We rent camera jibs and cranes to film crews, and need a motorized pan and tilt head that hangs from the jib's end and is worked from the ground.
The heads go to a new crew every few days and come back knocked and dusty.

1. Carry a camera and lens of 6 kg.
2. Pan and tilt without end, at 12 to 24°/s. Crews balance the camera only to within 15 mm of the tilt axis, and the jib's end may be 5° off level.
3. Hold a balanced camera where the operator leaves it.
4. Suit cameras whose centre of mass lies up to 50 mm above the base, and from 45 mm ahead of the tripod screw to 25 mm behind it. Bodies reach 80 mm to either side of that screw. Body and lens must turn right over within 200 mm of the tilt axis.
5. Weigh 4 kg at most. Without a camera, at its middle setting, hang within 450 mm wide, 140 mm deep and 650 mm high.
6. Fit our jibs: a flat plate with a 3/8-16 UNC screw and two 3 mm pins 15 mm apart, or four M6 screws on a 38 mm circle. Take the M6 eye of our safety wire.
7. Take the camera's 1/4-20 UNC thread, and our 38 mm, 45° Arca-Swiss plates.
8. Run from our joystick box (15 V, 45 W) over a four-core lead with a GX12 plug. It has two reversible outputs of up to 12 V, shorted at rest, with ramps and current limits that we can set.
9. Let crews set up with one hex key at most, and leave no loose parts when a camera comes off.
10. Let our bench change a failed drive in ten minutes, from one kind of spare. Prefer common camera-support sizes for parts that get broken.
11. Work on dry, dusty sets.
12. We need 150 a year. The maker is a small turning and milling shop without moulds or casting patterns, and one fitter assembles.

# The design

**1. What the camera asks of each axis**

The 6 kg camera weighs 59 N. Tilt must lift it 15 mm off balance: 59 × 0.015 = 0.9 N·m.

Pan sees no weight until the jib leans. At the worst hand settings the camera hangs 89 mm from the pan axis, which is 5.2 N·m. The frame, tilt unit and cradle, an estimated 2.5 kg at 194 mm, add 4.8. Leaning 5°, that asks 10 × sin 5° = 0.9 N·m. I aim for 1.5 N·m on both axes.

The lean also pulls the hanging 83 N sideways, up to 0.35 m below the pan bearings. That raises the tipping load on the pan joint to 10 + 83 × sin 5° × 0.35 = 12.5 N·m.

**2. One upright side or a closed yoke**

A yoke carries the camera at both ends and is stiffer. It also repeats the corner, the uprights and the arm up to the tilt axis, roughly 0.24 + 0.07 + 0.14 kg. That takes a 3.9 kg head past the 4 kg limit even before its second bearing. An L frame leaves one side open for wide cameras and quick loading. I accept that it sags.

**3. A frame that adjusts to the camera**

The frame is two pairs of 15 × 12 mm carbon tubes at 60 mm centres, the light camera rod standard, so replacements are easy to find. One thicker tube would resist twist by clamp friction alone; a pair cannot turn in its clamps.

- With the camera on the pan axis, the uprights are 168 mm away and take 59 × 0.168 = 9.9 N·m. Each tube has 1,467 mm⁴, so 4,950 × 7.5 / 1,467 = 25 MPa.
- The level rods lie 254 mm above the tilt axis and their clamps hang 11 mm lower. That leaves a 243 mm swing.
- The clamps are 7075, because they are slit and flex at each setting. The corner is 6061.
- With all of a joint's pinch screws loose, plain rods would slide out and drop the camera. Every rod end therefore carries an 18 mm washer, wider than its 15 mm seat, on an M6 screw in its plug. The frame can reach 50 mm and the tilt unit drop 60 mm past the middle setting; the last clamp then still grips 17 mm of tube.

**4. Keeping the camera's weight off the motors**

Mounting the arm on a gearmotor is simplest, but 9.4 N·m on a 6 mm shaft is about 440 MPa. Each axis therefore has its own shaft and two sealed bearings.

- Tilt: 6002 bearings 28 mm apart. The couple is 9.4 / 0.028 = 336 N, and the inner bearing also carries the 59 N. The shaft is 303 stainless, with a 12 mm square that drives the arm.
- Pan: 6004 bearings 50 mm apart, loaded by 12.5 / 0.05 = 250 N. The hollow 7075 shaft lets a cable through.
- The arm is 50 × 10 mm 6061. Beside its track and pockets, 8.7 N·m gives about 30 MPa.

**5. A gear stage that swings out of mesh**

Crews can balance a camera only if the axis turns freely. Each motor sits on a mount that swings on a post. A lever frees it, and a set screw restores the same mesh.

A belt would need tension on both strands, all of it borne by the motor's shaft. Spur teeth load that shaft with little more than the driving force.

- 42 teeth drive 148 at module 0.5, a ratio of 3.52. A 20 rpm motor gives 34°/s unloaded at 12 V; the box slows it to 24 with a lower voltage.
- The 0.9 N·m motor could give 0.9 × 3.52 × 0.95 = 3.0 N·m. Its shaft bears only 50 N at 16 mm from its face, and the mesh lies at 18.5 mm. That allows 41 N at the teeth, or 1.5 N·m on the 37 mm pitch radius.
- I ask for a steady current limit of 0.45 A, with 1 A for 0.1 s at starts. The peak of 3.3 N·m puts 90 N on the teeth, about 60 MPa at their roots.
- Both gears are 7075.

Both axes use the same motor unit and plug wiring, so one spare fits either.

**6. Power past a pan that never stops**

A wound cable would limit the turns. The pan motor stays on the fixed housing, so only the tilt motor's two poles cross the pan axis. They use a six-circuit slip ring, three 2 A rings to a pole.

A 3 mm cable runs down through the pan shaft and a hollow bolt to a socket on the pan plate. A coiled lead follows the rods from there, with one coil for each sliding direction. Nothing electric crosses the tilt axis.

**7. Finding the balance point**

- Height: a slider on the arm sets the camera's floor from 57 mm below the tilt axis to 12 mm above it. With the slider at its lowest, the cradle and the arm below it are an estimated 0.85 kg centred 90 mm below the axis, and add 0.85 × 9.81 × 0.09 = 0.75 N·m looking straight down. With a camera 15 mm low that would be 0.9 + 0.75 = 1.65 N·m, more than the drive's 1.5. The arm therefore runs on to 130 mm above the axis and carries a stainless block there. Together they are 0.26 kg centred 102 mm up, and take off 0.26 N·m. A 6 kg camera then balances with its centre 8 mm above the axis.
- Fore and aft: the quick release slides 32.5 mm each way, and the camera plate another 8 forward and 12 back. The tripod screw reaches from 32 mm ahead of the axis to 52 mm behind.
- Sideways: the platform brings the camera onto the pan axis.

The quick release has a flat bed, so any 38 mm plate seats. Its thumb nut is captive on a stud, and two springs open the jaw. Backed hard against the stud's head, the nut would unscrew it, so threadlocker bonds the stud into the base.

**8. Hanging from two kinds of jib**

The cap has a 10 mm top for the 3/8-16 thread, the pin holes and the four M6. The jib's screws may enter 10 mm at most, because the slip ring's wiring lies below.

Three M4 screws hold the pan plate to the shaft. Tipped by 12.5 N·m about the shaft's 30 mm flange, the worst one takes about 410 N, or 47 MPa. The hollow M8 bolt is a second load path.

**9. Making 150 a year**

- Turned: housing, cap, shafts, hub, posts, spacers, plugs, bolt and slip ring cup. Each pair of bearing seats is cut in one chucking.
- Milled from plate or block: plates, clamps, corner, arm, counterweight, slider, platform and quick release. Rod seats are reamed together, before they are slit.
- Hobbed: wheels and pinions. The same module 0.5 hob cuts the grip ribs on the cap and the thumb nut.
- Printed in PA12: the motor covers, whose ridge for the leads would be slow to mill.
- Coiled from 304 wire: the jaw springs. Cut by laser from rubber sheet: the camera pad.
- Bought: gearmotors, bearings, slip ring, sockets, cut tubes, levers, knob and fasteners.

**10. Assembly and service**

1. Build the bearings and shaft into the housing; fit sockets, bracket and post.
2. Screw on the pan plate with its clamps and wheel, then the hollow bolt.
3. Lower the slip ring in its cup, thread its cable down, and close and lock the cap. Clip the cable to the pan plate and solder it to the socket there.
4. Put the rods in the corner, bond their plugs, screw on the stops at the corner and clamp the rods. Slide the frame in and screw the stops on the level rods' far ends.
5. Slide the finished tilt unit up the uprights, screw on their lower stops and plug in its coiled lead; add slider, platform and quick release.
6. Slide on the motor units, set their mesh screws and plug them in.
7. Lay a camera's plate in the open jaw, fit the thumb nut with its stud, balance the camera and run both axes.

To change a drive, unplug it, back off the mesh screw, slacken the lever, swing the unit out of mesh and slide it off its post.

**11. Check against the brief**

1. 6 kg: to be tested. The arm reaches about 30 MPa, where its 6061 yields at about 240, but the hand clamps need a load test, and the rod stops with their bonded plugs a drop test. With the lens straight down, the platform's single M5 lever resists 59 × 84 / 17.5 = 280 N.
2. Endless turning: met at the middle setting. At the shortest drops the arm cannot pass the corner, and with the tilt unit 71 mm above its middle setting the arm's top meets the corner even with the camera level. The uprights need a mark for the shortest drop that turns right round; none is drawn. Pan torque: met, 1.5 N·m against 0.9. Tilt torque: not shown. The drive's 1.5 N·m stands against 0.9 + 0.75 − 0.26 = 1.4, looking straight down with the slider at its lowest and the camera's own centre 15 mm below the axis, a margin under a tenth on estimated masses. Weigh the cradle, measure the torque at 0.45 A, and enlarge the counterweight if it falls short. Speed under load: to be tested.
3. Holding: to be tested. There is no brake, only shorted motors and gearbox friction. Shorting only slows a creep, so friction must hold 1.4 / 3.52 = 0.4 N·m at the gearbox; otherwise the motors need brakes.
4. Camera range: met. The floor drops 57 mm, and the screw moves 52 mm back and 32 mm forward. An 80 mm half-width clears the arm's screw and the counterweight by 12 mm at the worst shift. The swing is 243 mm against 200 at the middle drop.
5. Mass: an estimated 3.9 kg of 4 with the counterweight and the rod stops; to be weighed, and the plates pocketed further if it is over. Size: met, 407 × 123 × 570 mm within 450 × 140 × 650.
6. Jib and safety wire: met, with 3/8-16, pin holes 15 mm apart, four M6 on 38 mm, and an M6 hole in the cap's back for the eye.
7. Camera thread and plates: met, with a 1/4-20 screw 4.5 mm proud and 45° jaws for 38 mm.
8. Supply: met. Both motors at 1 A and 12 V draw 24 W of the 45. Whether the box can time its current limit must still be asked; if it cannot, set 0.45 A throughout and test the starts.
9. One hex key: met, 4 mm. No loose parts on the head: met; the plate and its screw leave with the camera.
10. Drive change in ten minutes: to be tested. One spare: met. Standard rods: met.
11. Dust: to be tested. The bearings are sealed, but the gears run open and will need brushing out, and a guard if grit wears them. Knocks: to be tested, motor covers first.
12. Shop: met, with no moulds or castings, but hobbing, printing, spring coiling, laser cutting and anodising must be placed outside. Volume: not shown; the hours per head must be worked out for three a week.

Weak spots:

- With all of its pinch screws loose, the tilt unit falls until the rod stops catch it, 60 mm from the middle setting and more from a shorter one. Crews must support the load while they slide it. This hazard stays open until a clamping collar is added under the tilt unit.

- The uprights lean about half a degree under full load at the middle drop: 9,900 × 135 / (50,000 × 2,934) rad, taking 50 GPa for the tube.
- The teeth have 0.06 mm of backlash, or 0.09° at the camera, and the gearbox adds its own.
- Cameras much taller than the brief's will not balance.
- A snag loads the motor's shaft to about twice its steady rating for 0.1 s. The motor's maker must confirm that, or the peak must come down.

design.py (build123d, millimetres) builds the pieces and their assembly, and ends with product, the parts list, where each made piece names the folder of its shop programs. Its other words: bodies: what moves as one, the first standing still; joins: how the copies of a body hold; joints: a tree, each at 0 in the pose drawn; holds_by: the pair that keeps a setting, or hand, or load; stops: copies that meet at the end of a range; couples: gears, screws, belts and cables; followers: pushed along until they touch; springs: their two ends; cables: drawn only; order: each copy with the way it comes from, and how far; show: about six seconds of the product at work; stands: false if it is held, hung or bolted down; mounted: what a wall, door or bench holds; carries: the load of its use; yearly: how many are made in a year; spec: the ratings, loads, sizes and flows of such a product; aside: pushed off its place meanwhile; drives: what moves each axis; tools: tool points with their payload. Part 1 of 4:

FILE: design.py
"""Motorized pan and tilt camera head on an L frame of paired 15 mm rods, for jibs and cranes."""
import math

from build123d import *


# ---- Threads and edges
PITCH = {2: 0.4, 2.5: 0.45, 3: 0.5, 4: 0.7, 5: 0.8, 6: 1, 8: 1.25}
TAP_DRILL = {2: 1.6, 2.5: 2.05, 3: 2.5, 4: 3.3, 5: 4.2, 6: 5, 8: 6.8}
CLEAR = {2: 2.4, 3: 3.4, 4: 4.5, 5: 5.5, 6: 6.6, 8: 8.5}
CAP_HEAD = {2: (3.8, 1.5), 2.5: (4.5, 2), 4: (7, 3), 5: (8.5, 4), 8: (13, 6)}  # diameter, key
BUTTON_HEAD = {3: (5.7, 1.65, 2), 4: (7.6, 2.2, 2.5), 5: (9.5, 2.75, 3), 6: (10.5, 3.3, 4)}  # diameter, height, key
SUNK_HEAD = 2.24  # a countersunk head, in thread diameters
SINK, SUNK_KEY = {3: 6.8, 6: 13.6}, {3: 2, 6: 4}  # its countersink and key
WASHER = {3: (3.2, 7, 0.5), 5: (5.3, 10, 1), 6: (6.4, 12, 1.6), 8: (8.4, 16, 1.6)}  # bore, outside, thickness
HEAVY_WASHER = 8.4, 21, 4  # DIN 7349
LARGE_WASHER = 6.4, 18, 1.6  # ISO 7093; on each rod's end it is the stop, wider than the rod's seat
POINT = 140  # drill point
EDGE, FINE_EDGE = 0.5, 0.3  # chamfers on outer edges and lead-ins
PLAY, LOOSE = 0.04, 0.2  # comes off a spigot in metal, and off one with plastic
BEARING_PLAY = 0.02  # a ball bearing's own
CLIP_PLAY = 0.1  # a circlip's groove is so much wider
SQUEEZE, BUSH_COLLAR = 0.4, 1  # a rubber bush is so much too large for its hole, and stops on a collar
PRESS, SLIP = 0.02, 0.05  # a dowel's hole is reamed so much under or over size
SPARE_HOLE = 6

# ---- Frame: 15 mm light camera rod standard, 60 mm centres
ROD_D, ROD_BORE, ROD_PITCH = 15, 12, 60
ROD_SEAT = 15.05  # for ground tube, h9
ROD_Z = 410  # height of the level rods
REACH = 168  # pan axis to the upright rods
DROP = 254  # level rods to the tilt axis
TILT_Z = ROD_Z - DROP
LEVEL_ROD, UPRIGHT_ROD = 262, 356
ROD_SHORT = 16  # a tube ends this far from the other pair's axis
PLUG_D, PLUG_HEAD, PLUG_SPIGOT, GLUE_GAP = 14.8, 3, 9, 0.1

# ---- Rod clamp
CLAMP_W, CLAMP_T, CLAMP_BACK, CLAMP_TOP, CLAMP_R = 80, 20, 11, 16.5, 10
SLIT = 1
PINCH_Y, PINCH_SCREW = 11.5, 20
PINCH_THREAD = PINCH_SCREW - WASHER[5][2] + 1.5 * PITCH[5]
CLAMP_POCKET_W, CLAMP_POCKET_DEEP, CLAMP_POCKET_R, CLAMP_RIM, CLAMP_RIM_GAP = 40, 5, 4.5, 2, 30
CLAMP_HOLE, CLAMP_HOLE_Y, CLAMP_HOLE_PITCH = 5, 8, 8
FIXING_PITCH, FIXING_THREAD = 30, 10

# ---- Corner bracket, about the crossing of the rods' axes
CORNER_IN, CORNER_HEAD, CORNER_KNEE, CORNER_WEB, CORNER_R = 38, 18.5, 11.5, 14, 8
CORNER_OUT = CORNER_IN + CLAMP_T
CORNER_PINCH_Y = 12.5
RIB_W, RIB_TIP, RIB_R, RIB_ROOT = 38, 8.5, 8.5, 3
CHANNEL_W, CHANNEL_FLOOR, CHANNEL_TIP = 31, 45, 4
WINDOW_L, WINDOW_W, WINDOW_R, WINDOW_OFF = 30, 18, 5.5, 6

# ---- Pan and tilt plates
PLATE_W, PLATE_T, PLATE_R = 60, 8, 2
PAN_SPAN, TILT_SPAN = 105, 101  # between the clamps' middles
FIXING_BORE, FIXING_SINK = 8, 4.5
HUB_SEAT, PAN_SCREW, PAN_THREAD = 1, 16, 9.7  # the pan plate is screwed through the wheel's hub to the shaft
PLATE_POCKET_X, PLATE_POCKET_W, PLATE_POCKET_DEEP = (24, 40), 50, 5.5

# ---- Open gear stage
MODULE, WHEEL_TEETH, PINION_TEETH, PRESSURE_ANGLE, BACKLASH = 0.5, 148, 42, 20, 0.03
CENTRES = MODULE * (WHEEL_TEETH + PINION_TEETH) / 2
WHEEL_D, PINION_D = MODULE * (WHEEL_TEETH + 2), MODULE * (PINION_TEETH + 2)
WHEEL_FACE, WHEEL_T, WHEEL_HUB = 8, 12, 46
WHEEL_DISH, WHEEL_DISH_DEEP, WHEEL_SEAT = 64, 5, 7
FLANGE_D, WHEEL_PCD = 30, 22
WHEEL_PIN, WHEEL_PIN_R, WHEEL_PIN_L = 4, 18, 10
PINION_FACE, PINION_L, PINION_HUB = 9.5, 16.5, 15
PINION_SCREWS, PINION_SCREW_Z = (0, -120), 12.5  # the first bears on the shaft's flat
MOUNT_OVER_WHEEL = 19.5
MOTOR_SINK, MOTOR_RECESS = 5, 37.2  # the gearbox is let into its mount, so that its shaft reaches under the teeth
MOTOR_OVER_WHEEL = MOUNT_OVER_WHEEL - MOTOR_SINK
PINION_BACK = MOTOR_OVER_WHEEL + WHEEL_FACE + 1  # motor face to the pinion's far end

# ---- Gearmotor, 37 mm
GEARBOX_D, GEARBOX_L, CAN_D, CAN_L = 37, 26.5, 34.5, 30.8
SHAFT_OFF, SHAFT_D, SHAFT_FLAT, SHAFT_L, FLAT_L = 7, 6, 5.5, 21, 12
BOSS_D, BOSS_HOLE, BOSS_H, MOTOR_PCD = 12, 12.3, 6, 31
MOTOR_THREAD = 3  # a screw may enter no deeper
TERMINAL_R, TERMINAL_H = 11, 4  # the tags are bent over to this height
MOTOR_NM, MOTOR_PEAK_NM, GEAR_YIELD = 0.9, 1, 0.95  # peak at the bridge's limit of 1 A
MOTOR_SIDE_N, MOTOR_SIDE_AT = 50, BOSS_H + 10  # what its shaft bears steadily, so far from the face

# ---- Motor mount, post, cover and cap
MOUNT_ARM, MOUNT_BEND, MOUNT_RING, MOUNT_T, MOUNT_EDGE = 44, 15, 43, 7, 1
BLOCK_W, BLOCK_H, BLOCK_TAIL, BLOCK_NOSE, BLOCK_R, NECK_R = 17, 14, 17, 9, 2.5, 8
LEVER_X = 11
# A set screw in the mount reaches into a notch in the post: it keeps the mount on, and stops its swing where the teeth mesh
MESH_X, MESH_DOWN, MESH_SCREW, POST_NOTCH = 4, 3.5, 6, 3.4
PAN_NOTCH_END = 0.5  # the pan post's notch ends here, and stops the swing out of mesh short of the socket on the pan plate
POST_D, POST_NECK, POST_PIN, TILT_POST_H = 16, 14, 12, 18.5
PAN_POST_R, PAN_POST_ANGLE, PAN_POST_H = 64, 197, 2
POST_FOOT, POST_POCKET = 2.3, 2.5  # a square foot, drawn into its pocket by an M6 screw
PAN_POST_HOLE, TILT_POST_HOLE = (10.5, 12), (12, 14)  # depths of thread and tapping drill, which ends short of the notch
COVER_FOOT, COVER_WAIST, COVER_NECK, COVER_TOP = 6.5, 23, 46, 61.5  # from the mount's face
COVER_FOOT_D, COVER_WAIST_D, COVER_TOP_D, COVER_BORE = 40.6, 39.6, 42.4, 37.3
RIDGE_R, RIDGE_FOOT, RIDGE_TOP, RIDGE_ANGLE, LEAD_WAY_W = 14, 22, 20.4, 240, 4.4
LUG_R, LUG_W, LUG_H = 26, 8, 9.5  # the cover is screwed to the mount's neck
MOTOR_CAP_D, MOTOR_CAP_H, MOTOR_CAP_SPIGOT, MOTOR_CAP_ROOF = 41, 2.5, 1.5, 1.5

# ---- Pan unit
PAN_BEARING = 20, 42, 12  # 6004-2RS
PAN_CLIP = 44.5, 1.75, 5.9, 4.1, 7.1  # DIN 472 42: groove, thickness, lug, width, gap
PAN_BEARING_SPAN = 50
HOUSING_D, HOUSING_H, HOUSING_BORE, HOUSING_CHAMBER, HOUSING_FLOOR, FLOOR_HOLE = 58, 113.5, 50, 53, 9, 36
SPIGOT_D, BRACKET_T, BRACKET_END, BRACKET_FLAT = 52, 9.5, 30, 28.6
BRACKET_SCREWS, BRACKET_SCREW_Z = (0, 90, 270), 4.5
CAP_RIBS, CAP_H, CAP_DEEP = 136, 27, 17
CAP_D = MODULE * (CAP_RIBS + 2)
CAP_THREAD, CAP_PITCH, CAP_THREAD_L, CAP_NECK = 56, 1.5, 10, 53.6
CAP_LOCK_Z = 3.5
JIB_THREAD, JIB_PITCH = 25.4 * 3 / 8, 25.4 / 16  # 3/8-16 UNC tripod thread
JIB_PIN, JIB_PIN_PITCH, JIB_PIN_DEEP = 3.1, 15, 5  # ARRI locating holes for 3 mm pins
JIB_PCD, TETHER_THREAD = 38, 10  # four M6 for a jib plate without pins, and one at the back for the eye of a safety wire
PAN_SHAFT_L, PAN_SHAFT_BORE, PAN_FLANGE_H, PAN_SHOULDER, PAN_BOLT_THREAD = 87.5, 14, 14, 25, 14
NUT_D, NUT_H, NUT_PITCH, NUT_ROOT = 32, 7, 1, 18.4
BOLT_L, BOLT_HEAD_H, BOLT_BORE, BOLT_THREAD = 25, 8, 4, 17
BOLT_KEY, BOLT_KEY_DEEP, BOLT_PILOT, BOLT_PILOT_DEEP = CAP_HEAD[8][1] + SLIP, 4.4, 6.2, 5
CUP_H, CUP_FLOOR, CUP_BORE, CUP_RIM, CUP_RIM_D, CUP_WAY, CUP_WAY_R = 18, 5, 45, 2, 52, 8, 17
PIN_D, CUP_PIN_L, CUP_PIN_Z, CUP_NOTCH_R, CUP_NOTCH_W, CUP_NOTCH_H = 3, 6, 2.5, 20, 4.2, 7  # a pin keeps the cup from turning
RING_D, RING_L, RING_FLANGE, RING_FLANGE_T, RING_PCD, RING_NOSE, RING_NOSE_L = 12.5, 18.5, 24, 1.5, 18.5, 5, 7
RING_HOLE, BUSH_H = 12.7, 5
LINK_BODY, LINK_CORE, LINK_GRIP, LINK_PINS = (8, 6.4, 5), (5, 4.8, 3.4), 4, 2  # the slip ring's connector: socket, and the plug's core and grip
LINK_LUG, LINK_LUG_T, LINK_TAG_X, LINK_TAG_H = (10.5, -2), 1.5, 6.5, 1.5

# ---- Sockets and the tilt motor's lead, all on the back
SOCKET_Z, SOCKET_PANEL, SOCKET_FLANGE_T, INPUT_ANGLE, OUTLET_ANGLE = 86, 3, 2, 90, 135
SOCKET_FLAT, SOCKET_HOLE_R = 0.5, 2.2  # a flat on each socket's thread keys it in a D-shaped hole
GX_THREAD, GX_SPOT, GX_FLANGE, GX_NUT = 12, 21, 15, (14, 2)  # GX12 input, with pins; its spot face takes a socket wrench
GX_FRONT, GX_BACK, GX_CUP, GX_PINS, GX_BORE = 9.5, 6.5, 3.5, 5.4, 9.6
M8_THREAD, M8_PITCH, M8_SPOT, M8_FLANGE, M8_NUT = 10, 0.75, 19, 13, (12, 2.5)  # M8 motor outlets, with female contacts
M8_FACE, M8_TAIL, M8_CUP, M8_PINS, M8_DEEP = 8, 7, 3, 3.4, 7
M8_REACH, M8_RING, M8_BODY, M8_ELBOW, M8_ARM = 6.5, 4.5, 12.5, 20.5, 24  # their angled plugs
EAR_UP, EAR_OUT, EAR_W = 28, 37.5, 15  # the tilt plate's ear for its outlet
PAN_EAR_X, PAN_EAR_END = -69, -41  # the pan plate's
CABLE_D, COIL_D, COIL_Y, COIL_TURNS = 3, 11, 47, (28, 23.5)  # one coil lies behind a level rod, one behind an upright rod
CLIP_THREAD, CLIP_W, CLIP_T, CLIP_ARM = 4.5, 8, 1, 8
PAN_CLIP_AT, CORNER_CLIP_AT, TILT_CLIP_AT = (-48, 43), (-46, -10), (-22, -24)  # the cable clips' screws

PAN_PLATE_Z = ROD_Z + CLAMP_TOP
PAN_WHEEL_Z = PAN_PLATE_Z + PLATE_T - HUB_SEAT + WHEEL_T  # the wheel's back
PAN_SHAFT_Z = PAN_WHEEL_Z - WHEEL_SEAT
HOUSING_Z = PAN_WHEEL_Z + 1
PAN_MOUNT_Z = PAN_WHEEL_Z + MOUNT_OVER_WHEEL
PAN_SEAT = HOUSING_Z + HOUSING_FLOOR - PAN_SHAFT_Z  # shoulder on the shaft
PAN_STACK = PAN_BEARING_SPAN + PAN_BEARING[2]

# ---- Tilt unit
TILT_BEARING = 15, 32, 9  # 6002-2RS
TILT_CLIP = 33.7, 1.2, 5.4, 3.2, 6.6  # DIN 472 32
TILT_BEARING_SPAN = 28
HUB_D, HUB_LIP, HUB_LIP_BORE, HUB_FLANGE, HUB_FLANGE_T, HUB_PCD, HUB_SINK = 40, 2, 27, 58, 5, 48, 2.4
TILT_STACK = TILT_BEARING_SPAN + TILT_BEARING[2]
HUB_L = HUB_LIP + TILT_STACK
SQUARE, SQUARE_R, SQUARE_L, ARM_THREAD = 12, 3, 9.5, 17.5
TILT_WHEEL_TURN = 290  # the wheel's screws against the arm
TILT_SHOULDER, TILT_FLANGE_T, ARM_RING_D, ARM_RING_T = 17.5, 8, 20, 3.5

TILT_PLATE_X = REACH + CLAMP_TOP
TILT_FACE_X = TILT_PLATE_X + PLATE_T
TILT_WHEEL_X = TILT_FACE_X + HUB_FLANGE_T  # the wheel's back
TILT_MOUNT_X = TILT_WHEEL_X + WHEEL_FACE + MOUNT_OVER_WHEEL
TILT_SEAT_X = TILT_FACE_X - TILT_STACK

# ---- Arm, slider, platform bracket and platform
ARM_W, ARM_T, ARM_L, ARM_R = 50, 10, 153, 6
ARM_X = TILT_SEAT_X - ARM_RING_T - ARM_T
ARM_POCKET_X, ARM_POCKET_Y, ARM_POCKET_W, ARM_POCKET_DEEP = 15.5, (-141, -20), 12, 6.5  # on the inner face
ARM_TOP, ARM_WINDOW_W, ARM_WINDOW_Y = 130, 30, (22, 88)  # above the tilt axis the arm carries a counterweight
WEIGHT_Y, WEIGHT_T, WEIGHT_SCREWS, WEIGHT_SCREW_Y = (93, 129), 12, 30, 111
KNOB_DROP = 136  # tilt axis to the knob
LIFT = -6, 45  # the slider nut's travel in the arm
LOWER = 18  # a slot under the knob lets the slider down so much further, for a tall camera
TRACK_W, TONGUE_W, TONGUE_L, TONGUE_LOW, TONGUE_H = 12, 11.9, 68, 6, 3
SLIDER_T, SLIDER_LOW, SLIDER_H, SLIDER_R = 12, 9, 75, 4
SLIDER_SCREWS_X, SLIDER_SCREWS_Y, SLIDER_BORE, SLIDER_SINK, ROOT_THREAD = 11, (45, 59), 9.5, 5.5, 11
TEE_W, TEE_T, TEE_LOW, TEE_L, TEE_TONGUE = 18, 3, 15, 79, 6.5
GIB_Y, GIB_THREAD, GIB_BORE, GIB_SINK = 54, 9.5, 8.2, 2.4  # a screw, set to a sliding fit, keeps the slider's top on the arm
SHELF_L, SHELF_H, SHELF_W, SHELF_ROOT, SHELF_SLOPE, SHELF_LIP = 90, 30, 35, 13, 16, 3
SHELF_FLANGE, SHELF_POST, SHELF_STRUT, SHELF_WINDOW_R = 6.5, 16, 8, 3.2
SHELF_RECESS_W, SHELF_RECESS_END, SHELF_SLOT = 15, 20, 5.1
STUD_OFF, GUIDE_OFF, GUIDE_PIN, GUIDE_PIN_L, GUIDE_DEEP = 51, 14, 5, 12, 6
SHIFT = -28, 10
SLIDER_X = ARM_X - SLIDER_T
KNOB_Z = TILT_Z - KNOB_DROP
SHELF_Y = SLIDER_H - SLIDER_LOW + SHELF_LIP  # knob to the bracket's top
DECK_X, DECK_Y, DECK_T, DECK_FRONT_R, DECK_BACK_R = (-86, 20.5), (-68, 24), 9, (8, 15), 3
REBATE_W, REBATE_DEEP = 11, 5.5
DECK_SLOTS, DECK_SLOT_Y = (-64, -46), (-62, 20)
DECK_SPARES, DECK_SPARE_SINK = ((8, -16), (-37, -43)), 9
DECK_POCKET_X, DECK_POCKET_Y, DECK_POCKET_DEEP, POCKET_R = (-30, 14), (-61, -24), 6, 5.5

# ---- Quick release: Arca-Swiss dovetail, 38 mm, 45 degrees
CAMERA_X, CAMERA_Y = 28, 8  # the camera screw
DOVETAIL_W, DOVETAIL_LAND, DOVETAIL_H = 38, 0.8, 4.5
DOVETAIL_NECK = DOVETAIL_W / 2 + DOVETAIL_LAND - DOVETAIL_H
SHOE_Y, SHOE_H, SHOE_NOSE, SHOE_NOSE_H, WING_W, WING_Y = (-31, 18), 14, 13, 8, 54, 3
SHOE_SCREW_CLEAR, SHOE_BORE, SHOE_SINK = 6.6, 13, 7.5
PAD_W, PAD_L, PAD_R, PAD_HOLE, PAD_T, PAD_DEEP = 26, 30, 4, 8, 1.5, 1.3  # a rubber pad keeps the camera from turning
CAMERA_THREAD, CAMERA_PITCH, CAMERA_SCREW_L = 25.4 / 4, 25.4 / 20, 11  # 1/4-20 UNC, 4.5 proud
BASE_X, BASE_Y, BASE_T, BASE_R = (-20, 52), (-32, 25), 11, 3
BASE_SCREWS_Y = -27, -15  # near the front, so that the base slides as far back as forward in the platform's slot
SETBACK = DECK_SLOT_Y[0] + 5 / 2 - BASE_SCREWS_Y[0], DECK_SLOT_Y[1] - 5 / 2 - BASE_SCREWS_Y[1]
BASE_POCKET_X, BASE_POCKET_Y, BASE_POCKET_DEEP = (30, 48), (-28, 4), 7.5
GROOVES_X, GROOVE_Y, GROOVE_W, GROOVE_DEEP = (34, 42.5, 48), (-21, -1), 2.5, 1.5
NICKS_Y, NICK_DEEP = ((-31, -19), (0, 11)), 1  # along the base's right edge
LEVEL_AT, LEVEL_D, LEVEL_H, LEVEL_SEAT, LEVEL_DEEP = (43, 16), 14, 6.5, 14.1, 5.5
STOPS_Y, STOP_SCREW, STOP_THREAD = (-27, 14), 4, 4.7  # two M2.5 stop screws under the plate
LANE_W, LANE_DEEP, LANE_R = 12, 2.8, 3  # their heads run in open lanes, and the bed is flat for any plate
BALANCE = -8, 12
JAW_H, JAW_LAND, JAW_OUT, JAW_Y, JAW_SCREWS_X, JAW_SCREWS_Y, JAW_THREAD = 4, 0.6, 30, (-32, 12), 25, (-25, 5), 5
GRIP_W, GRIP_T, GRIP_GAP, GRIP_LOW, GRIP_Y, GRIP_AXIS, GRIP_OPEN = 36, 10, 1, 10.5, 6, 6, 6  # moving jaw
GRIP_PINS, GRIP_PIN, GRIP_PIN_L, GRIP_PIN_HOLE = 25, 5, 24, 14.5
GRIP_STUD, GRIP_THREAD = 40, 12.5
SPRINGS, SPRING_D, SPRING_WIRE, SPRING_COILS, SPRING_FREE, SPRING_HOLE, SPRING_SEAT = 13, 4, 0.5, 15, 20, 9, 2  # two springs open it
SPRING_L = SPRING_HOLE + GRIP_GAP + SPRING_SEAT
THUMB_RIBS, THUMB_H, THUMB_NECK, THUMB_L, THUMB_THREAD, THUMB_BORE = 42, 18, 9, 23, 12, 11  # thumb nut
THUMB_D = MODULE * (THUMB_RIBS + 2)
GRIP_LIFT = 0.1  # the moving jaw over the base
DECK_AT = SLIDER_X - STUD_OFF, 0, KNOB_Z + SHELF_Y
BASE_Z = DECK_AT[2] + DECK_T
SHOE_Z = BASE_Z + BASE_T

# ---- Bought handles, and the camera that the head carries
LEVER_STUD, LEVER_COLLAR, LEVER_HUB, LEVER_H, LEVER_L, LEVER_RISE = 16, 11.5, 13.5, 31, 29, 11
KNOB_D, KNOB_H, KNOB_HUB, KNOB_HUB_H, KNOB_STUD = 40, 21, 16, 10, 25  # the stud ends within the slider nut, clear of the rods' stops
LENS_Z, LENS_MOUNT, LENS_L = 43, 34, 109
TRIPOD_SOCKET, TRIPOD_SOCKET_L = 11, 8  # the steel socket in the camera's floor, across flats

UP = Align.CENTER, Align.CENTER, Align.MIN
DOWN = Align.CENTER, Align.CENTER, Align.MAX


# ---- Places and standard features


def at(origin, z=(0, 0, 1), x=None):
    """A place whose z points out of the face that it lies on."""
    return Location(Plane(origin, x_dir=x, z_dir=z))


def sunk(place, depth):
    return place * Pos(0, 0, -depth)


def flush(place, d):
    """Where a countersunk head comes to lie."""
    return sunk(place, (SINK[d] - SUNK_HEAD * d) / 2)


def polar(radius, angle, z=0):
    return Vector(radius * math.cos(math.radians(angle)), radius * math.sin(math.radians(angle)), z)


def radial(radius, angle, z):
    return at(polar(radius, angle, z), polar(1, angle), polar(1, angle + 90))


def circle_of(pcd, count, z, start=0, way=1):
    return [at(polar(pcd / 2, start + 360 * k / count, z), (0, 0, way)) for k in range(count)]


def pilot_depth(d, thread):
    return thread + 2 * PITCH[d]


def point_length(d):
    return d / 2 / math.tan(math.radians(POINT / 2))


def drill(places, d, depth, point=False):
    with Locations(*places):
        Cylinder(d / 2, depth, align=DOWN, mode=Mode.SUBTRACT)
        if point:
            with Locations((0, 0, -depth)):
                Cone(0, d / 2, point_length(d), align=DOWN, mode=Mode.SUBTRACT)


def tap(places, d, thread):
    """A blind tapped hole over its tapping drill."""
    drill(places, d, thread)
    drill(places, TAP_DRILL[d], pilot_depth(d, thread), point=True)


def countersink(places, d):
    with Locations(*places):
        Cone(0, d / 2, d / 2, align=DOWN, mode=Mode.SUBTRACT)


def lead_in(places, d):
    with Locations(*places):
        Cone(d / 2 - EDGE, d / 2 + EDGE, 2 * EDGE, align=DOWN, mode=Mode.SUBTRACT)


def hex_socket(z, key, depth):
    with BuildSketch(Plane.XY.offset(z)) as socket:
        RegularPolygon(key / 2, 6, major_radius=False)
    extrude(socket.sketch, amount=-depth, mode=Mode.SUBTRACT)


def broken(rows):
    """Rows of (diameter, z[, chamfer]) as points (radius, z); a chamfer on the first or last row is ignored."""
    points, out = [Vector(row[0] / 2, row[1]) for row in rows], []
    for k, row in enumerate(rows):
        if len(row) == 3 and 0 < k < len(rows) - 1:
            out += [points[k] + (points[j] - points[k]).normalized() * row[2] for j in (k - 1, k + 1)]
        else:
            out.append(points[k])
    return [(p.X, p.Y) for p in out]


def half_section(outside, inside=None):
    """The half section of a turned piece from its outside and its bore, each listed along z."""
    inside = inside or [(0, outside[0][1]), (0, outside[-1][1])]
    rows = outside + [row for row in inside[::-1] if row not in outside]
    with BuildSketch(Plane.XZ) as section:
        with BuildLine():
            Polyline(*broken([rows[-1], *rows, rows[0]])[1:-1], close=True)
        make_face()
    return section.sketch


def rounded(corners, plane=Plane.XY):
    """An outline through (x, y[, radius]) corners."""
    with BuildSketch(plane) as outline:
        with BuildLine():
            Polyline(*[corner[:2] for corner in corners], close=True)
        make_face()
        for x, y, *radius in corners:
            if radius:
                fillet(outline.vertices().sort_by_distance((x, y, 0))[0], radius[0])
    face = outline.sketch.face()
    return face if face.normal_at().dot(plane.z_dir) > 0 else -face


def rectangle(xs, ys, radius, plane=Plane.XY):
    return rounded([(xs[i], ys[j], radius) for i, j in ((0, 0), (1, 0), (1, 1), (0, 1))], plane)


def slot(start, end, width, plane=Plane.XY):
    """A round-ended slot between two centres."""
    middle = (Vector(start) + Vector(end)) / 2
    with BuildSketch(plane) as outline:
        SlotCenterPoint(middle, end, width)
    return outline.sketch.face()


def both(size):
    return -size / 2, size / 2


def break_edges(builder, axis=Axis.Z, ends=(0, -1)):
    """Chamfers the outer edges of the lowest and the highest face."""
    levels = builder.faces().filter_by(axis).group_by(axis)
    chamfer([edge for end in ends for face in levels[end] for edge in face.outer_wire().edges()], EDGE)


def square_outline(play=0):
    return rectangle(both(SQUARE - play), both(SQUARE - play), SQUARE_R)


def post_seat(place, screw, thickness):
    """The pocket for a motor post's foot, and its screw's hole from the other side."""
    extrude(place * square_outline(), amount=-POST_POCKET, mode=Mode.SUBTRACT)
    drill([screw], CLEAR[6], thickness)
    countersink([screw], SINK[6])


def socket_hole(thread):
    """The D-shaped hole of a panel socket, its flat toward -y."""
    with BuildSketch() as hole:
        Circle((thread + LOOSE) / 2)
        with Locations((0, SOCKET_FLAT - (thread + LOOSE) / 2)):
            Rectangle(thread, thread, align=(Align.CENTER, Align.MAX), mode=Mode.SUBTRACT)
        fillet(hole.edges().filter_by(GeomType.LINE).vertices(), SOCKET_HOLE_R)
    return hole.sketch.face()


MOTOR_IN_MOUNT = Location(polar(MOUNT_ARM, MOUNT_BEND), MOUNT_BEND)  # a mount's origin lies on its post, level with the ring's face


def meshing(post_r):
    """The angles of the pinion about the wheel and of the mount about its post, from the line between wheel and post."""
    pinion = (MOTOR_IN_MOUNT * Pos(0, SHAFT_OFF)).position
    mesh = math.degrees(math.acos((post_r**2 + CENTRES**2 - pinion.length**2) / (2 * post_r * CENTRES)))
    arm = polar(CENTRES, mesh) - (post_r, 0)
    return mesh, math.degrees(math.atan2(arm.Y, arm.X) - math.atan2(pinion.Y, pinion.X))


def tooth_gaps(teeth):
    """All gaps of an involute spur gear; a tooth stands on +x."""
    pitch_r, angle = MODULE * teeth / 2, math.radians(PRESSURE_ANGLE)
    involute = lambda a: math.tan(a) - a
    half = lambda r: math.degrees((math.pi * MODULE / 2 + BACKLASH) / 2 / pitch_r - involute(angle) + involute(math.acos(pitch_r * math.cos(angle) / r)))
    radii = pitch_r - 1.25 * MODULE, pitch_r, pitch_r + 1.2 * MODULE
    left, right = ([polar(r, side * half(r)) for r in radii] for side in (1, -1))
    with BuildSketch() as gap:
        with BuildLine():
            ThreePointArc(*left)
            Line(left[-1], right[-1])
            ThreePointArc(*right[::-1])
            Line(right[0], left[0])
        make_face()
    return Sketch([gap.sketch.face().rotate(Axis.Z, (k + 0.5) * 360 / teeth) for k in range(teeth)])


# ---- Pan unit

UPPER_SEAT = HOUSING_FLOOR + PAN_BEARING_SPAN
PAN_GROOVE_Z = HOUSING_FLOOR + PAN_STACK
PAN_GROOVE_TOP = PAN_GROOVE_Z + PAN_CLIP[1] + CLIP_PLAY
LOWER_MOUTH, UPPER_MOUTH = HOUSING_FLOOR + PAN_BEARING[2] + 1.5, PAN_GROOVE_TOP + 4
HOUSING_SHOULDER = HOUSING_H - CAP_DEEP - 0.5
HOUSING_OUTSIDE = [
    (SPIGOT_D - PLAY, 0, EDGE), (SPIGOT_D - PLAY, BRACKET_T), (HOUSING_D, BRACKET_T, EDGE), (HOUSING_D, HOUSING_SHOULDER, EDGE),
    (CAP_NECK, HOUSING_SHOULDER), (CAP_NECK, HOUSING_H - CAP_THREAD_L), (CAP_THREAD, HOUSING_H - CAP_THREAD_L), (CAP_THREAD, HOUSING_H, 1)]
HOUSING_INSIDE = [
    (FLOOR_HOLE, 0, EDGE), (FLOOR_HOLE, HOUSING_FLOOR), (PAN_BEARING[1], HOUSING_FLOOR), (PAN_BEARING[1], LOWER_MOUTH, EDGE),
    (HOUSING_CHAMBER, LOWER_MOUTH), (HOUSING_CHAMBER, UPPER_SEAT - 1), (PAN_BEARING[1], UPPER_SEAT - 1), (PAN_BEARING[1], PAN_GROOVE_Z),
    (PAN_CLIP[0], PAN_GROOVE_Z), (PAN_CLIP[0], PAN_GROOVE_TOP), (PAN_BEARING[1], PAN_GROOVE_TOP),
    (PAN_BEARING[1], UPPER_MOUTH, EDGE), (HOUSING_BORE, UPPER_MOUTH), (HOUSING_BORE, HOUSING_H - CUP_RIM),
    (CUP_RIM_D, HOUSING_H - CUP_RIM), (CUP_RIM_D, HOUSING_H)]
HOUSING_TAPS = [radial(SPIGOT_D / 2, angle, BRACKET_SCREW_Z) for angle in BRACKET_SCREWS]
HOUSING_PIN = radial(CAP_NECK / 2, 270, HOUSING_H - CUP_H + CUP_PIN_Z)
INPUT_R, OUTLET_R = (math.sqrt(HOUSING_BORE**2 - width**2) / 2 for width in (GX_FLANGE, M8_FLANGE))  # where the flanges bear on the bore
HOUSING_INPUT, HOUSING_OUTLET = radial(INPUT_R, INPUT_ANGLE, SOCKET_Z), radial(OUTLET_R, OUTLET_ANGLE, SOCKET_Z) * Rot(0, 0, -90)
HOUSING_SOCKETS = [(HOUSING_INPUT, GX_THREAD, GX_SPOT), (HOUSING_OUTLET, M8_THREAD, M8_SPOT)]


def make_pan_housing():
    with BuildPart() as housing:
        revolve(half_section(HOUSING_OUTSIDE, HOUSING_INSIDE), Axis.Z)
        drill(HOUSING_TAPS, 5, (SPIGOT_D - FLOOR_HOLE) / 2 + 1)
        drill([HOUSING_PIN], PIN_D - PRESS, 3)
        for place, thread, spot in HOUSING_SOCKETS:
            extrude(place * socket_hole(thread), amount=SOCKET_PANEL, mode=Mode.SUBTRACT)
            with Locations(sunk(place, -SOCKET_PANEL)):
                Cylinder(spot / 2, SOCKET_PANEL, align=UP, mode=Mode.SUBTRACT)
    return housing.part


CAP_ROOM = CAP_THREAD + 0.6
CAP_THREAD_Z = CAP_DEEP - CAP_THREAD_L, CAP_DEEP - 2 * CAP_PITCH
CAP_OUTSIDE = [(CAP_D, 0, 1.5), (CAP_D, CAP_H, 1.5)]
CAP_INSIDE = [
    (CAP_ROOM, 0, EDGE), (CAP_ROOM, CAP_THREAD_Z[0]), (CAP_THREAD, CAP_THREAD_Z[0]), (CAP_THREAD, CAP_THREAD_Z[1]),
    (CAP_ROOM, CAP_THREAD_Z[1]), (CAP_ROOM, CAP_DEEP), (JIB_THREAD, CAP_DEEP), (JIB_THREAD, CAP_H)]
CAP_LOCK = [radial(CAP_D / 2, 90, CAP_LOCK_Z)]
CAP_PINS = [at((x, 0, CAP_H)) for x in both(JIB_PIN_PITCH)]
CAP_TAPS = circle_of(JIB_PCD, 4, CAP_H, 45)
CAP_TETHER = [radial(CAP_D / 2, 90, (CAP_DEEP + CAP_H) / 2)]


def make_pan_cap():
    with BuildPart() as cap:
        revolve(half_section(CAP_OUTSIDE, CAP_INSIDE), Axis.Z)
        drill(CAP_LOCK, 4, 7)  # lock screw
        drill(CAP_PINS, JIB_PIN, JIB_PIN_DEEP, point=True)
        drill(CAP_TAPS, 6, CAP_H - CAP_DEEP)
        tap(CAP_TETHER, 6, TETHER_THREAD)
        extrude(tooth_gaps(CAP_RIBS), amount=CAP_H, dir=(0, 0, 1), mode=Mode.SUBTRACT)  # grip ribs
    return cap.part


PAN_RELIEF = PAN_SEAT + PAN_STACK - 1.5, PAN_SEAT + PAN_STACK + 0.5
PAN_BORE_FLOOR = PAN_BOLT_THREAD + 5
PAN_SHAFT_OUTSIDE = [
    (FLANGE_D - PLAY, 0, EDGE), (FLANGE_D - PLAY, PAN_FLANGE_H, EDGE), (PAN_SHOULDER, PAN_FLANGE_H), (PAN_SHOULDER, PAN_SEAT),
    (PAN_BEARING[0], PAN_SEAT), (PAN_BEARING[0], PAN_RELIEF[0]), (NUT_ROOT, PAN_RELIEF[0]), (NUT_ROOT, PAN_RELIEF[1]),
    (PAN_BEARING[0], PAN_RELIEF[1]), (PAN_BEARING[0], PAN_SHAFT_L, 0.8)]
PAN_SHAFT_INSIDE = [
    (8, 0), (8, PAN_BOLT_THREAD), (TAP_DRILL[8], PAN_BOLT_THREAD), (TAP_DRILL[8], PAN_BORE_FLOOR - point_length(PAN_SHAFT_BORE - TAP_DRILL[8])),
    (PAN_SHAFT_BORE, PAN_BORE_FLOOR), (PAN_SHAFT_BORE, PAN_SHAFT_L)]
PAN_SHAFT_TAPS = circle_of(WHEEL_PCD, 3, 0, way=-1)


def make_pan_shaft():
    with BuildPart() as shaft:
        revolve(half_section(PAN_SHAFT_OUTSIDE, PAN_SHAFT_INSIDE), Axis.Z)
        tap(PAN_SHAFT_TAPS, 4, PAN_THREAD)
    return shaft.part


PAN_SPACER = PAN_BEARING[0] + 0.1, PAN_SHOULDER - 1, PAN_BEARING_SPAN - PAN_BEARING[2]  # bore, outside, length
TILT_SPACER = TILT_BEARING[0] + 0.1, 19, TILT_BEARING_SPAN - TILT_BEARING[2]
ARM_RING = TILT_BEARING[0] + 0.1, ARM_RING_D, ARM_RING_T


def sleeve_rows(bore, outside, length):
    return [[(d, 0, FINE_EDGE), (d, length, FINE_EDGE)] for d in (outside, bore)]


def sleeve(*sizes):
    with BuildPart() as ring:
        revolve(half_section(*sleeve_rows(*sizes)), Axis.Z)
    return ring.part


def make_pan_spacer():
    return sleeve(*PAN_SPACER)


BOLT_OUTSIDE = [(8, -BOLT_L, 0.8), (8, 0), (CAP_HEAD[8][0], 0), (CAP_HEAD[8][0], BOLT_HEAD_H, 0.8)]
BOLT_INSIDE = [
    (BOLT_BORE, -BOLT_L, 0.8), (BOLT_BORE, BOLT_HEAD_H - BOLT_PILOT_DEEP - point_length(BOLT_PILOT - BOLT_BORE)),
    (BOLT_PILOT, BOLT_HEAD_H - BOLT_PILOT_DEEP), (BOLT_PILOT, BOLT_HEAD_H, EDGE)]


def make_hollow_bolt():
    """It guides the cable and backs up the three pan screws, which carry the load; it is tightened to 5 N m only."""
    with BuildPart() as bolt:
        revolve(half_section(BOLT_OUTSIDE, BOLT_INSIDE), Axis.Z)
        hex_socket(BOLT_HEAD_H, BOLT_KEY, BOLT_KEY_DEEP)
    return bolt.part


CUP_OUTSIDE = [(HOUSING_BORE - LOOSE, 0, EDGE), (HOUSING_BORE - LOOSE, CUP_H - CUP_RIM), (CUP_RIM_D - LOOSE, CUP_H - CUP_RIM), (CUP_RIM_D - LOOSE, CUP_H)]
CUP_INSIDE = [(RING_HOLE, 0), (RING_HOLE, CUP_FLOOR), (CUP_BORE, CUP_FLOOR), (CUP_BORE, CUP_H, EDGE)]
CUP_LINK = at((0, CUP_WAY_R, CUP_FLOOR))
CUP_TAPS = circle_of(RING_PCD, 3, CUP_FLOOR, 30) + [CUP_LINK * Pos(LINK_LUG)]
CUP_WAYS = [at((-CUP_WAY_R, 0, CUP_FLOOR))]


def cup_notch():
    return slot((0, -CUP_NOTCH_R - CUP_NOTCH_W / 2), (0, -CUP_RIM_D / 2 - CUP_NOTCH_W), CUP_NOTCH_W)


def make_slip_ring_cup():
    with BuildPart() as cup:
        revolve(half_section(CUP_OUTSIDE, CUP_INSIDE), Axis.Z)
        drill(CUP_TAPS, 2, CUP_FLOOR)
        drill(CUP_WAYS, CUP_WAY, CUP_FLOOR)
        extrude(cup_notch(), amount=CUP_NOTCH_H, mode=Mode.SUBTRACT)
    return cup.part


PAN_POST = polar(PAN_POST_R, PAN_POST_ANGLE)
BRACKET_BORE = [at((0, 0, BRACKET_T)), at((0, 0, 0), (0, 0, -1))]
BRACKET_POST = Location(PAN_POST + (0, 0, BRACKET_T), PAN_POST_ANGLE + meshing(PAN_POST_R)[1])
BRACKET_POST_SCREW = at(PAN_POST, (0, 0, -1))
BRACKET_HOLES = [radial(BRACKET_FLAT, angle, BRACKET_SCREW_Z) for angle in BRACKET_SCREWS]


def bracket_outline():
    """A ring round the housing's foot, with a flat under each screw head, drawn out to the motor post."""
    ring_r, end_r = HOUSING_D / 2, BRACKET_END / 2
    flank = math.degrees(math.acos((ring_r - end_r) / PAN_POST_R))
    flat = math.degrees(math.acos(BRACKET_FLAT / ring_r))
    front, side, back = ([polar(ring_r, angle + way * flat) for way in (-1, 1)] for angle in sorted(BRACKET_SCREWS, key=lambda a: (a - 180) % 360))
    tangent = polar(ring_r, PAN_POST_ANGLE - flank)
    end = [PAN_POST + polar(end_r, PAN_POST_ANGLE + way * flank) for way in (-1, 0, 1)]
    with BuildSketch() as outline:
        with BuildLine():
            Polyline(end[2], *front)
            RadiusArc(front[1], side[0], -ring_r)
            Line(*side)
            RadiusArc(side[1], back[0], -ring_r)
            Line(*back)
            RadiusArc(back[1], tangent, -ring_r)
            Line(tangent, end[0])
            ThreePointArc(*end)
        make_face()
    return outline.sketch.face()


def make_pan_bracket():
    with BuildPart() as bracket:
        extrude(bracket_outline(), amount=BRACKET_T, dir=(0, 0, 1))
        drill(BRACKET_BORE[:1], SPIGOT_D, BRACKET_T)
        lead_in(BRACKET_BORE[:1], SPIGOT_D)
        post_seat(BRACKET_POST, BRACKET_POST_SCREW, BRACKET_T)
        drill(BRACKET_HOLES, CLEAR[5], 4)
    return bracket.part


def fixing_places(span):
    return [at((x, y, PLATE_T)) for x in both(span) for y in both(FIXING_PITCH)]


def plate_outline(span):
    return rectangle(both(span + CLAMP_T), both(PLATE_W), PLATE_R)


PLATE_MIDDLE = [at((0, 0, PLATE_T))]
PAN_SPARES = [at((x, 0, PLATE_T)) for x in both(PAN_SPAN)]
PAN_SCREW_HOLES = circle_of(WHEEL_PCD, 3, 0, way=-1)
PAN_PIN_HOLE = [at((WHEEL_PIN_R, 0, PLATE_T - HUB_SEAT))]
PAN_OUTLET = at((PAN_EAR_X, COIL_Y, SOCKET_PANEL), (0, 0, -1), (1, 0, 0))
PAN_CLIP_TAP = [at((*PAN_CLIP_AT, SOCKET_PANEL), x=(0, -1, 0))]


def pan_plate_outline():
    (left, right), (front, back), tip = both(PAN_SPAN + CLAMP_T), both(PLATE_W), PAN_EAR_X - EAR_W / 2
    near, far = (COIL_Y + y for y in both(EAR_W))
    ear = [(PAN_EAR_END, back, 6.5), (PAN_EAR_END, far, 7), (tip, far, 7), (tip, near, 7), (left, near, 6.5)]
    return rounded([(left, front, PLATE_R), (right, front, PLATE_R), (right, back, PLATE_R), *ear])


def plate_pockets():
    return [rectangle(xs, both(PLATE_POCKET_W), POCKET_R) for xs in (PLATE_POCKET_X, [-x for x in PLATE_POCKET_X[::-1]])]


def make_pan_plate():
    with BuildPart() as plate:
        extrude(plate_outline(PAN_SPAN), amount=PLATE_T)
        extrude(pan_plate_outline(), amount=SOCKET_PANEL)
        break_edges(plate)
        extrude(plate_pockets(), amount=PLATE_POCKET_DEEP, mode=Mode.SUBTRACT)
        drill(fixing_places(PAN_SPAN), CLEAR[4], PLATE_T)
        drill(fixing_places(PAN_SPAN), FIXING_BORE, FIXING_SINK)
        drill(PAN_SPARES, SPARE_HOLE, PLATE_T)
        drill(PLATE_MIDDLE, WHEEL_HUB, HUB_SEAT)
        drill(PLATE_MIDDLE, CLEAR[8], PLATE_T)
        drill(PAN_SCREW_HOLES, CLEAR[4], PLATE_T)
        drill(PAN_SCREW_HOLES, FIXING_BORE, FIXING_SINK)
        drill(PAN_PIN_HOLE, WHEEL_PIN + SLIP, PLATE_T)
        extrude(PAN_OUTLET * socket_hole(M8_THREAD), amount=SOCKET_PANEL, mode=Mode.SUBTRACT)
        drill(PAN_CLIP_TAP, 3, SOCKET_PANEL)
    return plate.part


# ---- Gears and the motor unit, alike on both axes

WHEEL_OUTSIDE = [(WHEEL_D, 0, FINE_EDGE), (WHEEL_D, WHEEL_FACE, FINE_EDGE), (WHEEL_HUB - PLAY, WHEEL_FACE), (WHEEL_HUB - PLAY, WHEEL_T, EDGE)]
WHEEL_INSIDE = [
    (WHEEL_DISH, 0, EDGE), (WHEEL_DISH, WHEEL_DISH_DEEP), (FLANGE_D, WHEEL_DISH_DEEP, FINE_EDGE), (FLANGE_D, WHEEL_SEAT), (CLEAR[8], WHEEL_SEAT), (CLEAR[8], WHEEL_T)]
WHEEL_HOLES = circle_of(WHEEL_PCD, 3, WHEEL_T)
WHEEL_PIN_HOLE = [at((WHEEL_PIN_R, 0, WHEEL_T))]


def make_wheel():
    with BuildPart() as wheel:
        revolve(half_section(WHEEL_OUTSIDE, WHEEL_INSIDE), Axis.Z)
        drill(WHEEL_HOLES, CLEAR[4], WHEEL_T)
        drill(WHEEL_PIN_HOLE, WHEEL_PIN - PRESS, WHEEL_T)
        extrude(tooth_gaps(WHEEL_TEETH), amount=WHEEL_FACE, dir=(0, 0, 1), mode=Mode.SUBTRACT)
    return wheel.part


PINION_OUTSIDE = [(PINION_D, 0, EDGE), (PINION_D, PINION_FACE, FINE_EDGE), (PINION_HUB, PINION_FACE), (PINION_HUB, PINION_L, EDGE)]
PINION_INSIDE = [(SHAFT_D, 0), (SHAFT_D, PINION_L, FINE_EDGE)]
PINION_TAPS = [radial(PINION_HUB / 2, angle, PINION_SCREW_Z) for angle in PINION_SCREWS]


def make_pinion():
    with BuildPart() as pinion:
        revolve(half_section(PINION_OUTSIDE, PINION_INSIDE), Axis.Z)
        drill(PINION_TAPS, 4, PINION_HUB / 2 - 1)
        extrude(tooth_gaps(PINION_TEETH), amount=PINION_FACE, dir=(0, 0, 1), mode=Mode.SUBTRACT)
    return pinion.part


MOUNT_SEAT = sunk(MOTOR_IN_MOUNT, MOTOR_SINK)
MOTOR_SCREWS = circle_of(MOTOR_PCD, 3, 0, 30)
MOUNT_HOLES = [MOUNT_SEAT * place for place in MOTOR_SCREWS]
MOUNT_LUG = [MOTOR_IN_MOUNT * at((-LUG_R, 0, 0))]
MOUNT_BOSS = [MOUNT_SEAT * at((0, SHAFT_OFF, 0))]
MOUNT_BORE = [at((0, 0, BLOCK_H - MOUNT_T)), at((0, 0, -MOUNT_T), (0, 0, -1))]
MOUNT_LEVER = [at((-LEVER_X, -BLOCK_W / 2, BLOCK_H / 2 - MOUNT_T), (0, -1, 0), (1, 0, 0))]
MOUNT_STOP = [at((MESH_X, -BLOCK_W / 2, BLOCK_H - MOUNT_T - MESH_DOWN), (0, -1, 0), (1, 0, 0))]


def mount_outline():
    centre, ring_r, neck = MOTOR_IN_MOUNT.position, MOUNT_RING / 2, BLOCK_NOSE + 3
    touch = []
    for side in (-1, 1):  # where each flank of the neck meets the ring
        away = Vector(neck, side * BLOCK_W / 2) - centre
        touch.append(centre + polar(ring_r, math.degrees(math.atan2(away.Y, away.X) - side * math.acos(ring_r / away.length))))
    with BuildSketch() as outline:
        with BuildLine():
            Polyline(touch[1], (neck, BLOCK_W / 2), (-BLOCK_TAIL, BLOCK_W / 2), (-BLOCK_TAIL, -BLOCK_W / 2), (neck, -BLOCK_W / 2), touch[0])
            ThreePointArc(touch[0], centre + (ring_r, 0), touch[1])
        make_face()
        fillet(outline.vertices().group_by(Axis.X)[1], NECK_R)
        fillet(outline.vertices().group_by(Axis.X)[0], BLOCK_R)
    return outline.sketch.face()


def block_outline():
    return rectangle((-BLOCK_TAIL, BLOCK_NOSE), both(BLOCK_W), BLOCK_R, Plane.XY.offset(BLOCK_H - MOUNT_T))


def mount_rim():
    """The path of the ring's chamfer, which runs out along the neck."""
    return slot((0, 0), MOTOR_IN_MOUNT.position, MOUNT_RING)

def make_motor_mount():
    with BuildPart() as mount:
        extrude(mount_rim(), amount=MOUNT_T, dir=(0, 0, -1))
        chamfer(mount.edges().group_by(Axis.Z)[-1], MOUNT_EDGE)
        extrude(mount_outline(), amount=MOUNT_T, dir=(0, 0, -1), mode=Mode.INTERSECT)
        extrude(block_outline(), amount=MOUNT_T - BLOCK_H)
        break_edges(mount)
        drill(MOUNT_BORE[:1], POST_PIN, BLOCK_H)
        lead_in(MOUNT_BORE, POST_PIN)
        drill([MOTOR_IN_MOUNT], MOTOR_RECESS, MOTOR_SINK)
        lead_in([MOTOR_IN_MOUNT], MOTOR_RECESS)
        drill(MOUNT_BOSS, BOSS_HOLE, MOUNT_T)
        drill(MOUNT_HOLES, CLEAR[3], MOUNT_T)
        drill(MOUNT_LUG, 3, MOUNT_T)
        drill(MOUNT_LEVER, 5, BLOCK_W)
        drill(MOUNT_LEVER, CLEAR[5], BLOCK_W / 2)
        drill(MOUNT_STOP, 3, BLOCK_W / 2 - 1)
        with Locations((-BLOCK_TAIL / 2, 0, 0)):
            Box(BLOCK_TAIL, SLIT, 2 * BLOCK_H, mode=Mode.SUBTRACT)
    return mount.part


def post_rows(shoulders):
    """The foot, the shoulders (diameter, height) and the pin; z = 0 is the seat."""
    rows, z = [], -POST_FOOT
    for d, top in shoulders:
        rows += [(d, z), (d, top, EDGE)]
        z = top
    return rows + [(POST_PIN - PLAY, z), (POST_PIN - PLAY, z + BLOCK_H, EDGE)]


POST_END = [at((0, 0, -POST_FOOT), (0, 0, -1))]
PAN_POST_OUTSIDE = post_rows([(POST_D, PAN_POST_H)])
TILT_POST_OUTSIDE = post_rows([(POST_D, TILT_POST_H), (POST_NECK, TILT_MOUNT_X - MOUNT_T - TILT_FACE_X)])
NOTCH_FLOOR, NOTCH_RUN_OUT = MESH_SCREW - BLOCK_W / 2, POST_PIN / 2 + 2


def post_notch(rows, end=None):
    """The notch's floor; without an end it runs right across the pin."""
    middle, start = rows[-1][1] - MESH_DOWN, -NOTCH_RUN_OUT if end is None else end + POST_NOTCH / 2
    return slot((start, middle), (NOTCH_RUN_OUT, middle), POST_NOTCH, Plane.XZ.offset(-NOTCH_FLOOR))


def post(rows, thread, pilot, notch_end=None):
    with BuildPart() as pin:
        revolve(half_section(rows), Axis.Z)
        with BuildSketch():
            Circle(POST_D)
            add(square_outline(PLAY), mode=Mode.SUBTRACT)
        extrude(amount=-POST_FOOT, mode=Mode.SUBTRACT)
        break_edges(pin, ends=(0,))
        drill(POST_END, 6, thread)
        drill(POST_END, TAP_DRILL[6], pilot, point=True)
        extrude(post_notch(rows, notch_end), amount=POST_PIN, mode=Mode.SUBTRACT)
    return pin.part


def make_pan_post():
    return post(PAN_POST_OUTSIDE, *PAN_POST_HOLE, PAN_NOTCH_END)


def make_tilt_post():
    return post(TILT_POST_OUTSIDE, *TILT_POST_HOLE)


COVER_OUTSIDE = [
    (COVER_FOOT_D, COVER_FOOT), (COVER_FOOT_D, COVER_WAIST), (COVER_WAIST_D, COVER_WAIST + 1.5), (COVER_WAIST_D, COVER_NECK - 2),
    (COVER_TOP_D, COVER_NECK), (COVER_TOP_D, COVER_TOP, EDGE)]
LUG_ANGLE = 180 - RIDGE_ANGLE
COVER_LUG = [at(polar(LUG_R, LUG_ANGLE, LUG_H))]


def make_motor_cover():
    """A stepped sleeve; the motor's two leads lie under the ridge on +x."""
    with BuildPart() as cover:
        for z, crest in ((COVER_FOOT, RIDGE_FOOT), (GEARBOX_L, RIDGE_FOOT), (GEARBOX_L + 10, RIDGE_TOP), (COVER_NECK + 1, RIDGE_TOP)):
            with BuildSketch(Plane.XY.offset(z)):
                with Locations((crest - RIDGE_R, 0)):
                    Circle(RIDGE_R)
        loft(ruled=True)
        revolve(half_section(COVER_OUTSIDE), Axis.Z)
        extrude(slot(polar(COVER_BORE / 2, LUG_ANGLE), polar(LUG_R, LUG_ANGLE), LUG_W), amount=LUG_H)
        drill(COVER_LUG, CLEAR[3], LUG_H)
        drill([at((0, 0, COVER_TOP))], COVER_BORE, COVER_TOP)
        lead_way = [(0, 0), (RIDGE_FOOT - 1.3, 0), (RIDGE_FOOT - 1.3, GEARBOX_L + 2), (RIDGE_TOP - 1.1, GEARBOX_L + 10), (RIDGE_TOP - 1.1, COVER_TOP - 2), (0, COVER_TOP - 2)]
        extrude(rounded(lead_way, Plane.XZ), amount=LEAD_WAY_W / 2, both=True, mode=Mode.SUBTRACT)
    return cover.part


MOTOR_CAP_OUTSIDE = [(COVER_BORE - LOOSE, -MOTOR_CAP_SPIGOT, FINE_EDGE), (COVER_BORE - LOOSE, 0), (MOTOR_CAP_D, 0), (MOTOR_CAP_D, MOTOR_CAP_H, 0.8)]
MOTOR_CAP_INSIDE = [(CAN_D, -MOTOR_CAP_SPIGOT), (CAN_D, MOTOR_CAP_H - MOTOR_CAP_ROOF), (0, MOTOR_CAP_H - MOTOR_CAP_ROOF), (0, MOTOR_CAP_H)]


def make_motor_cap():
    with BuildPart() as cap:
        revolve(half_section(MOTOR_CAP_OUTSIDE, MOTOR_CAP_INSIDE), Axis.Z)
    return cap.part


# ---- Frame

CLAMP_BORES = [at((x, 0, z), (0, 0, z)) for z in both(CLAMP_T)[::-1] for x in both(ROD_PITCH)]
CLAMP_PINCH = [at((x, PINCH_Y, 0), (x, 0, 0), (0, 0, 1)) for x in both(CLAMP_W)]
CLAMP_FIXING = [at((x, CLAMP_TOP, 0), (0, 1, 0)) for x in both(FIXING_PITCH)]
CLAMP_HOLES = [at((k * CLAMP_HOLE_PITCH, CLAMP_HOLE_Y, CLAMP_T / 2 - CLAMP_POCKET_DEEP)) for k in (-1, 0, 1)]
JAW_T = (CLAMP_W - ROD_PITCH) / 2
CLAMP_WEB = CLAMP_T - 2 * CLAMP_POCKET_DEEP


def clamp_outline():
    left, right = both(CLAMP_W)
    return rounded([(left, -CLAMP_BACK, CLAMP_R), (right, -CLAMP_BACK, CLAMP_R), (right, CLAMP_TOP, 1), (left, CLAMP_TOP, 1)])


def clamp_pockets(side):
    """A pocket, and the gap in its rim."""
    floor = Plane.XY.offset(side * (CLAMP_T / 2 - CLAMP_POCKET_DEEP))
    return [rectangle(both(CLAMP_POCKET_W), (CLAMP_RIM - CLAMP_BACK, CLAMP_TOP + 6), CLAMP_POCKET_R, floor),
            rectangle(both(CLAMP_RIM_GAP), (-CLAMP_BACK - 6, -CLAMP_RIM), CLAMP_POCKET_R, floor)]


def make_rod_clamp():
    with BuildPart() as clamp:
        extrude(clamp_outline(), amount=CLAMP_T / 2, both=True)
        break_edges(clamp)
        for side in (-1, 1):
            extrude(clamp_pockets(side), amount=side * CLAMP_POCKET_DEEP, mode=Mode.SUBTRACT)
        drill(CLAMP_BORES[:2], ROD_SEAT, CLAMP_T)
        lead_in(CLAMP_BORES, ROD_SEAT)
        drill(CLAMP_HOLES, CLAMP_HOLE, CLAMP_T)
        tap(CLAMP_FIXING, 4, FIXING_THREAD)
        tap(CLAMP_PINCH, 5, PINCH_THREAD)
        drill(CLAMP_PINCH, CLEAR[5], JAW_T)
        with Locations(*[(x, CLAMP_TOP / 2) for x in both(ROD_PITCH)]):
            Box(SLIT, CLAMP_TOP, CLAMP_T, mode=Mode.SUBTRACT)
    return clamp.part


CORNER_MIDDLE, CHEEK_T = (CORNER_IN + CORNER_OUT) / 2, (CLAMP_W - CHANNEL_W) / 2
CORNER_BORES = [at(-way * CORNER_OUT + (0, 0, z), -way) for way in (Vector(1, 0, 0), Vector(0, 1, 0)) for z in both(ROD_PITCH)]
CORNER_PINCH = [at((*xy, z), (0, 0, z), (1, 0, 0)) for xy in ((-CORNER_MIDDLE, CORNER_PINCH_Y), (CORNER_PINCH_Y, -CORNER_MIDDLE)) for z in both(CLAMP_W)]
CORNER_BACK = [(CORNER_HEAD, -CORNER_IN, 1), (CORNER_HEAD, -CORNER_OUT, 1), (-CORNER_KNEE, -CORNER_OUT, CORNER_R),
               (-CORNER_OUT, -CORNER_KNEE, CORNER_R), (-CORNER_OUT, CORNER_HEAD, 1), (-CORNER_IN, CORNER_HEAD, 1)]
CORNER_INNER = [(-CORNER_IN, CORNER_WEB - CORNER_IN, CORNER_R), (CORNER_WEB - CORNER_IN, -CORNER_IN, CORNER_R)]
SLOPE = Plane(((RIB_TIP - CORNER_IN) / 2, (RIB_TIP - CORNER_IN) / 2, 0), x_dir=(-1, 1, 0), z_dir=(1, 1, 0))  # the rib's face
CORNER_CLIP_TAPS = [at((*xy, -CLAMP_W / 2), (0, 0, -1), arm) for xy, arm in ((CORNER_CLIP_AT, (0, 1, 0)), (CORNER_CLIP_AT[::-1], (1, 0, 0)))]


def cheek_outline():
    return rounded(CORNER_BACK + CORNER_INNER)


def rib_outline():
    return rounded(CORNER_BACK + [(-CORNER_IN, RIB_TIP, RIB_R), (RIB_TIP, -CORNER_IN, RIB_R)])


def corner_pocket(side):
    far, wide = CORNER_HEAD + CORNER_R + 2, 2 * CORNER_R - CORNER_IN  # its open end lies in the air
    corners = [(wide, far, CORNER_R - 1), (-CORNER_IN, far, CORNER_R), *CORNER_INNER, (far, -CORNER_IN, CORNER_R), (far, wide, CORNER_R - 1)]
    return rounded(corners, Plane.XY.offset(side * RIB_W / 2))
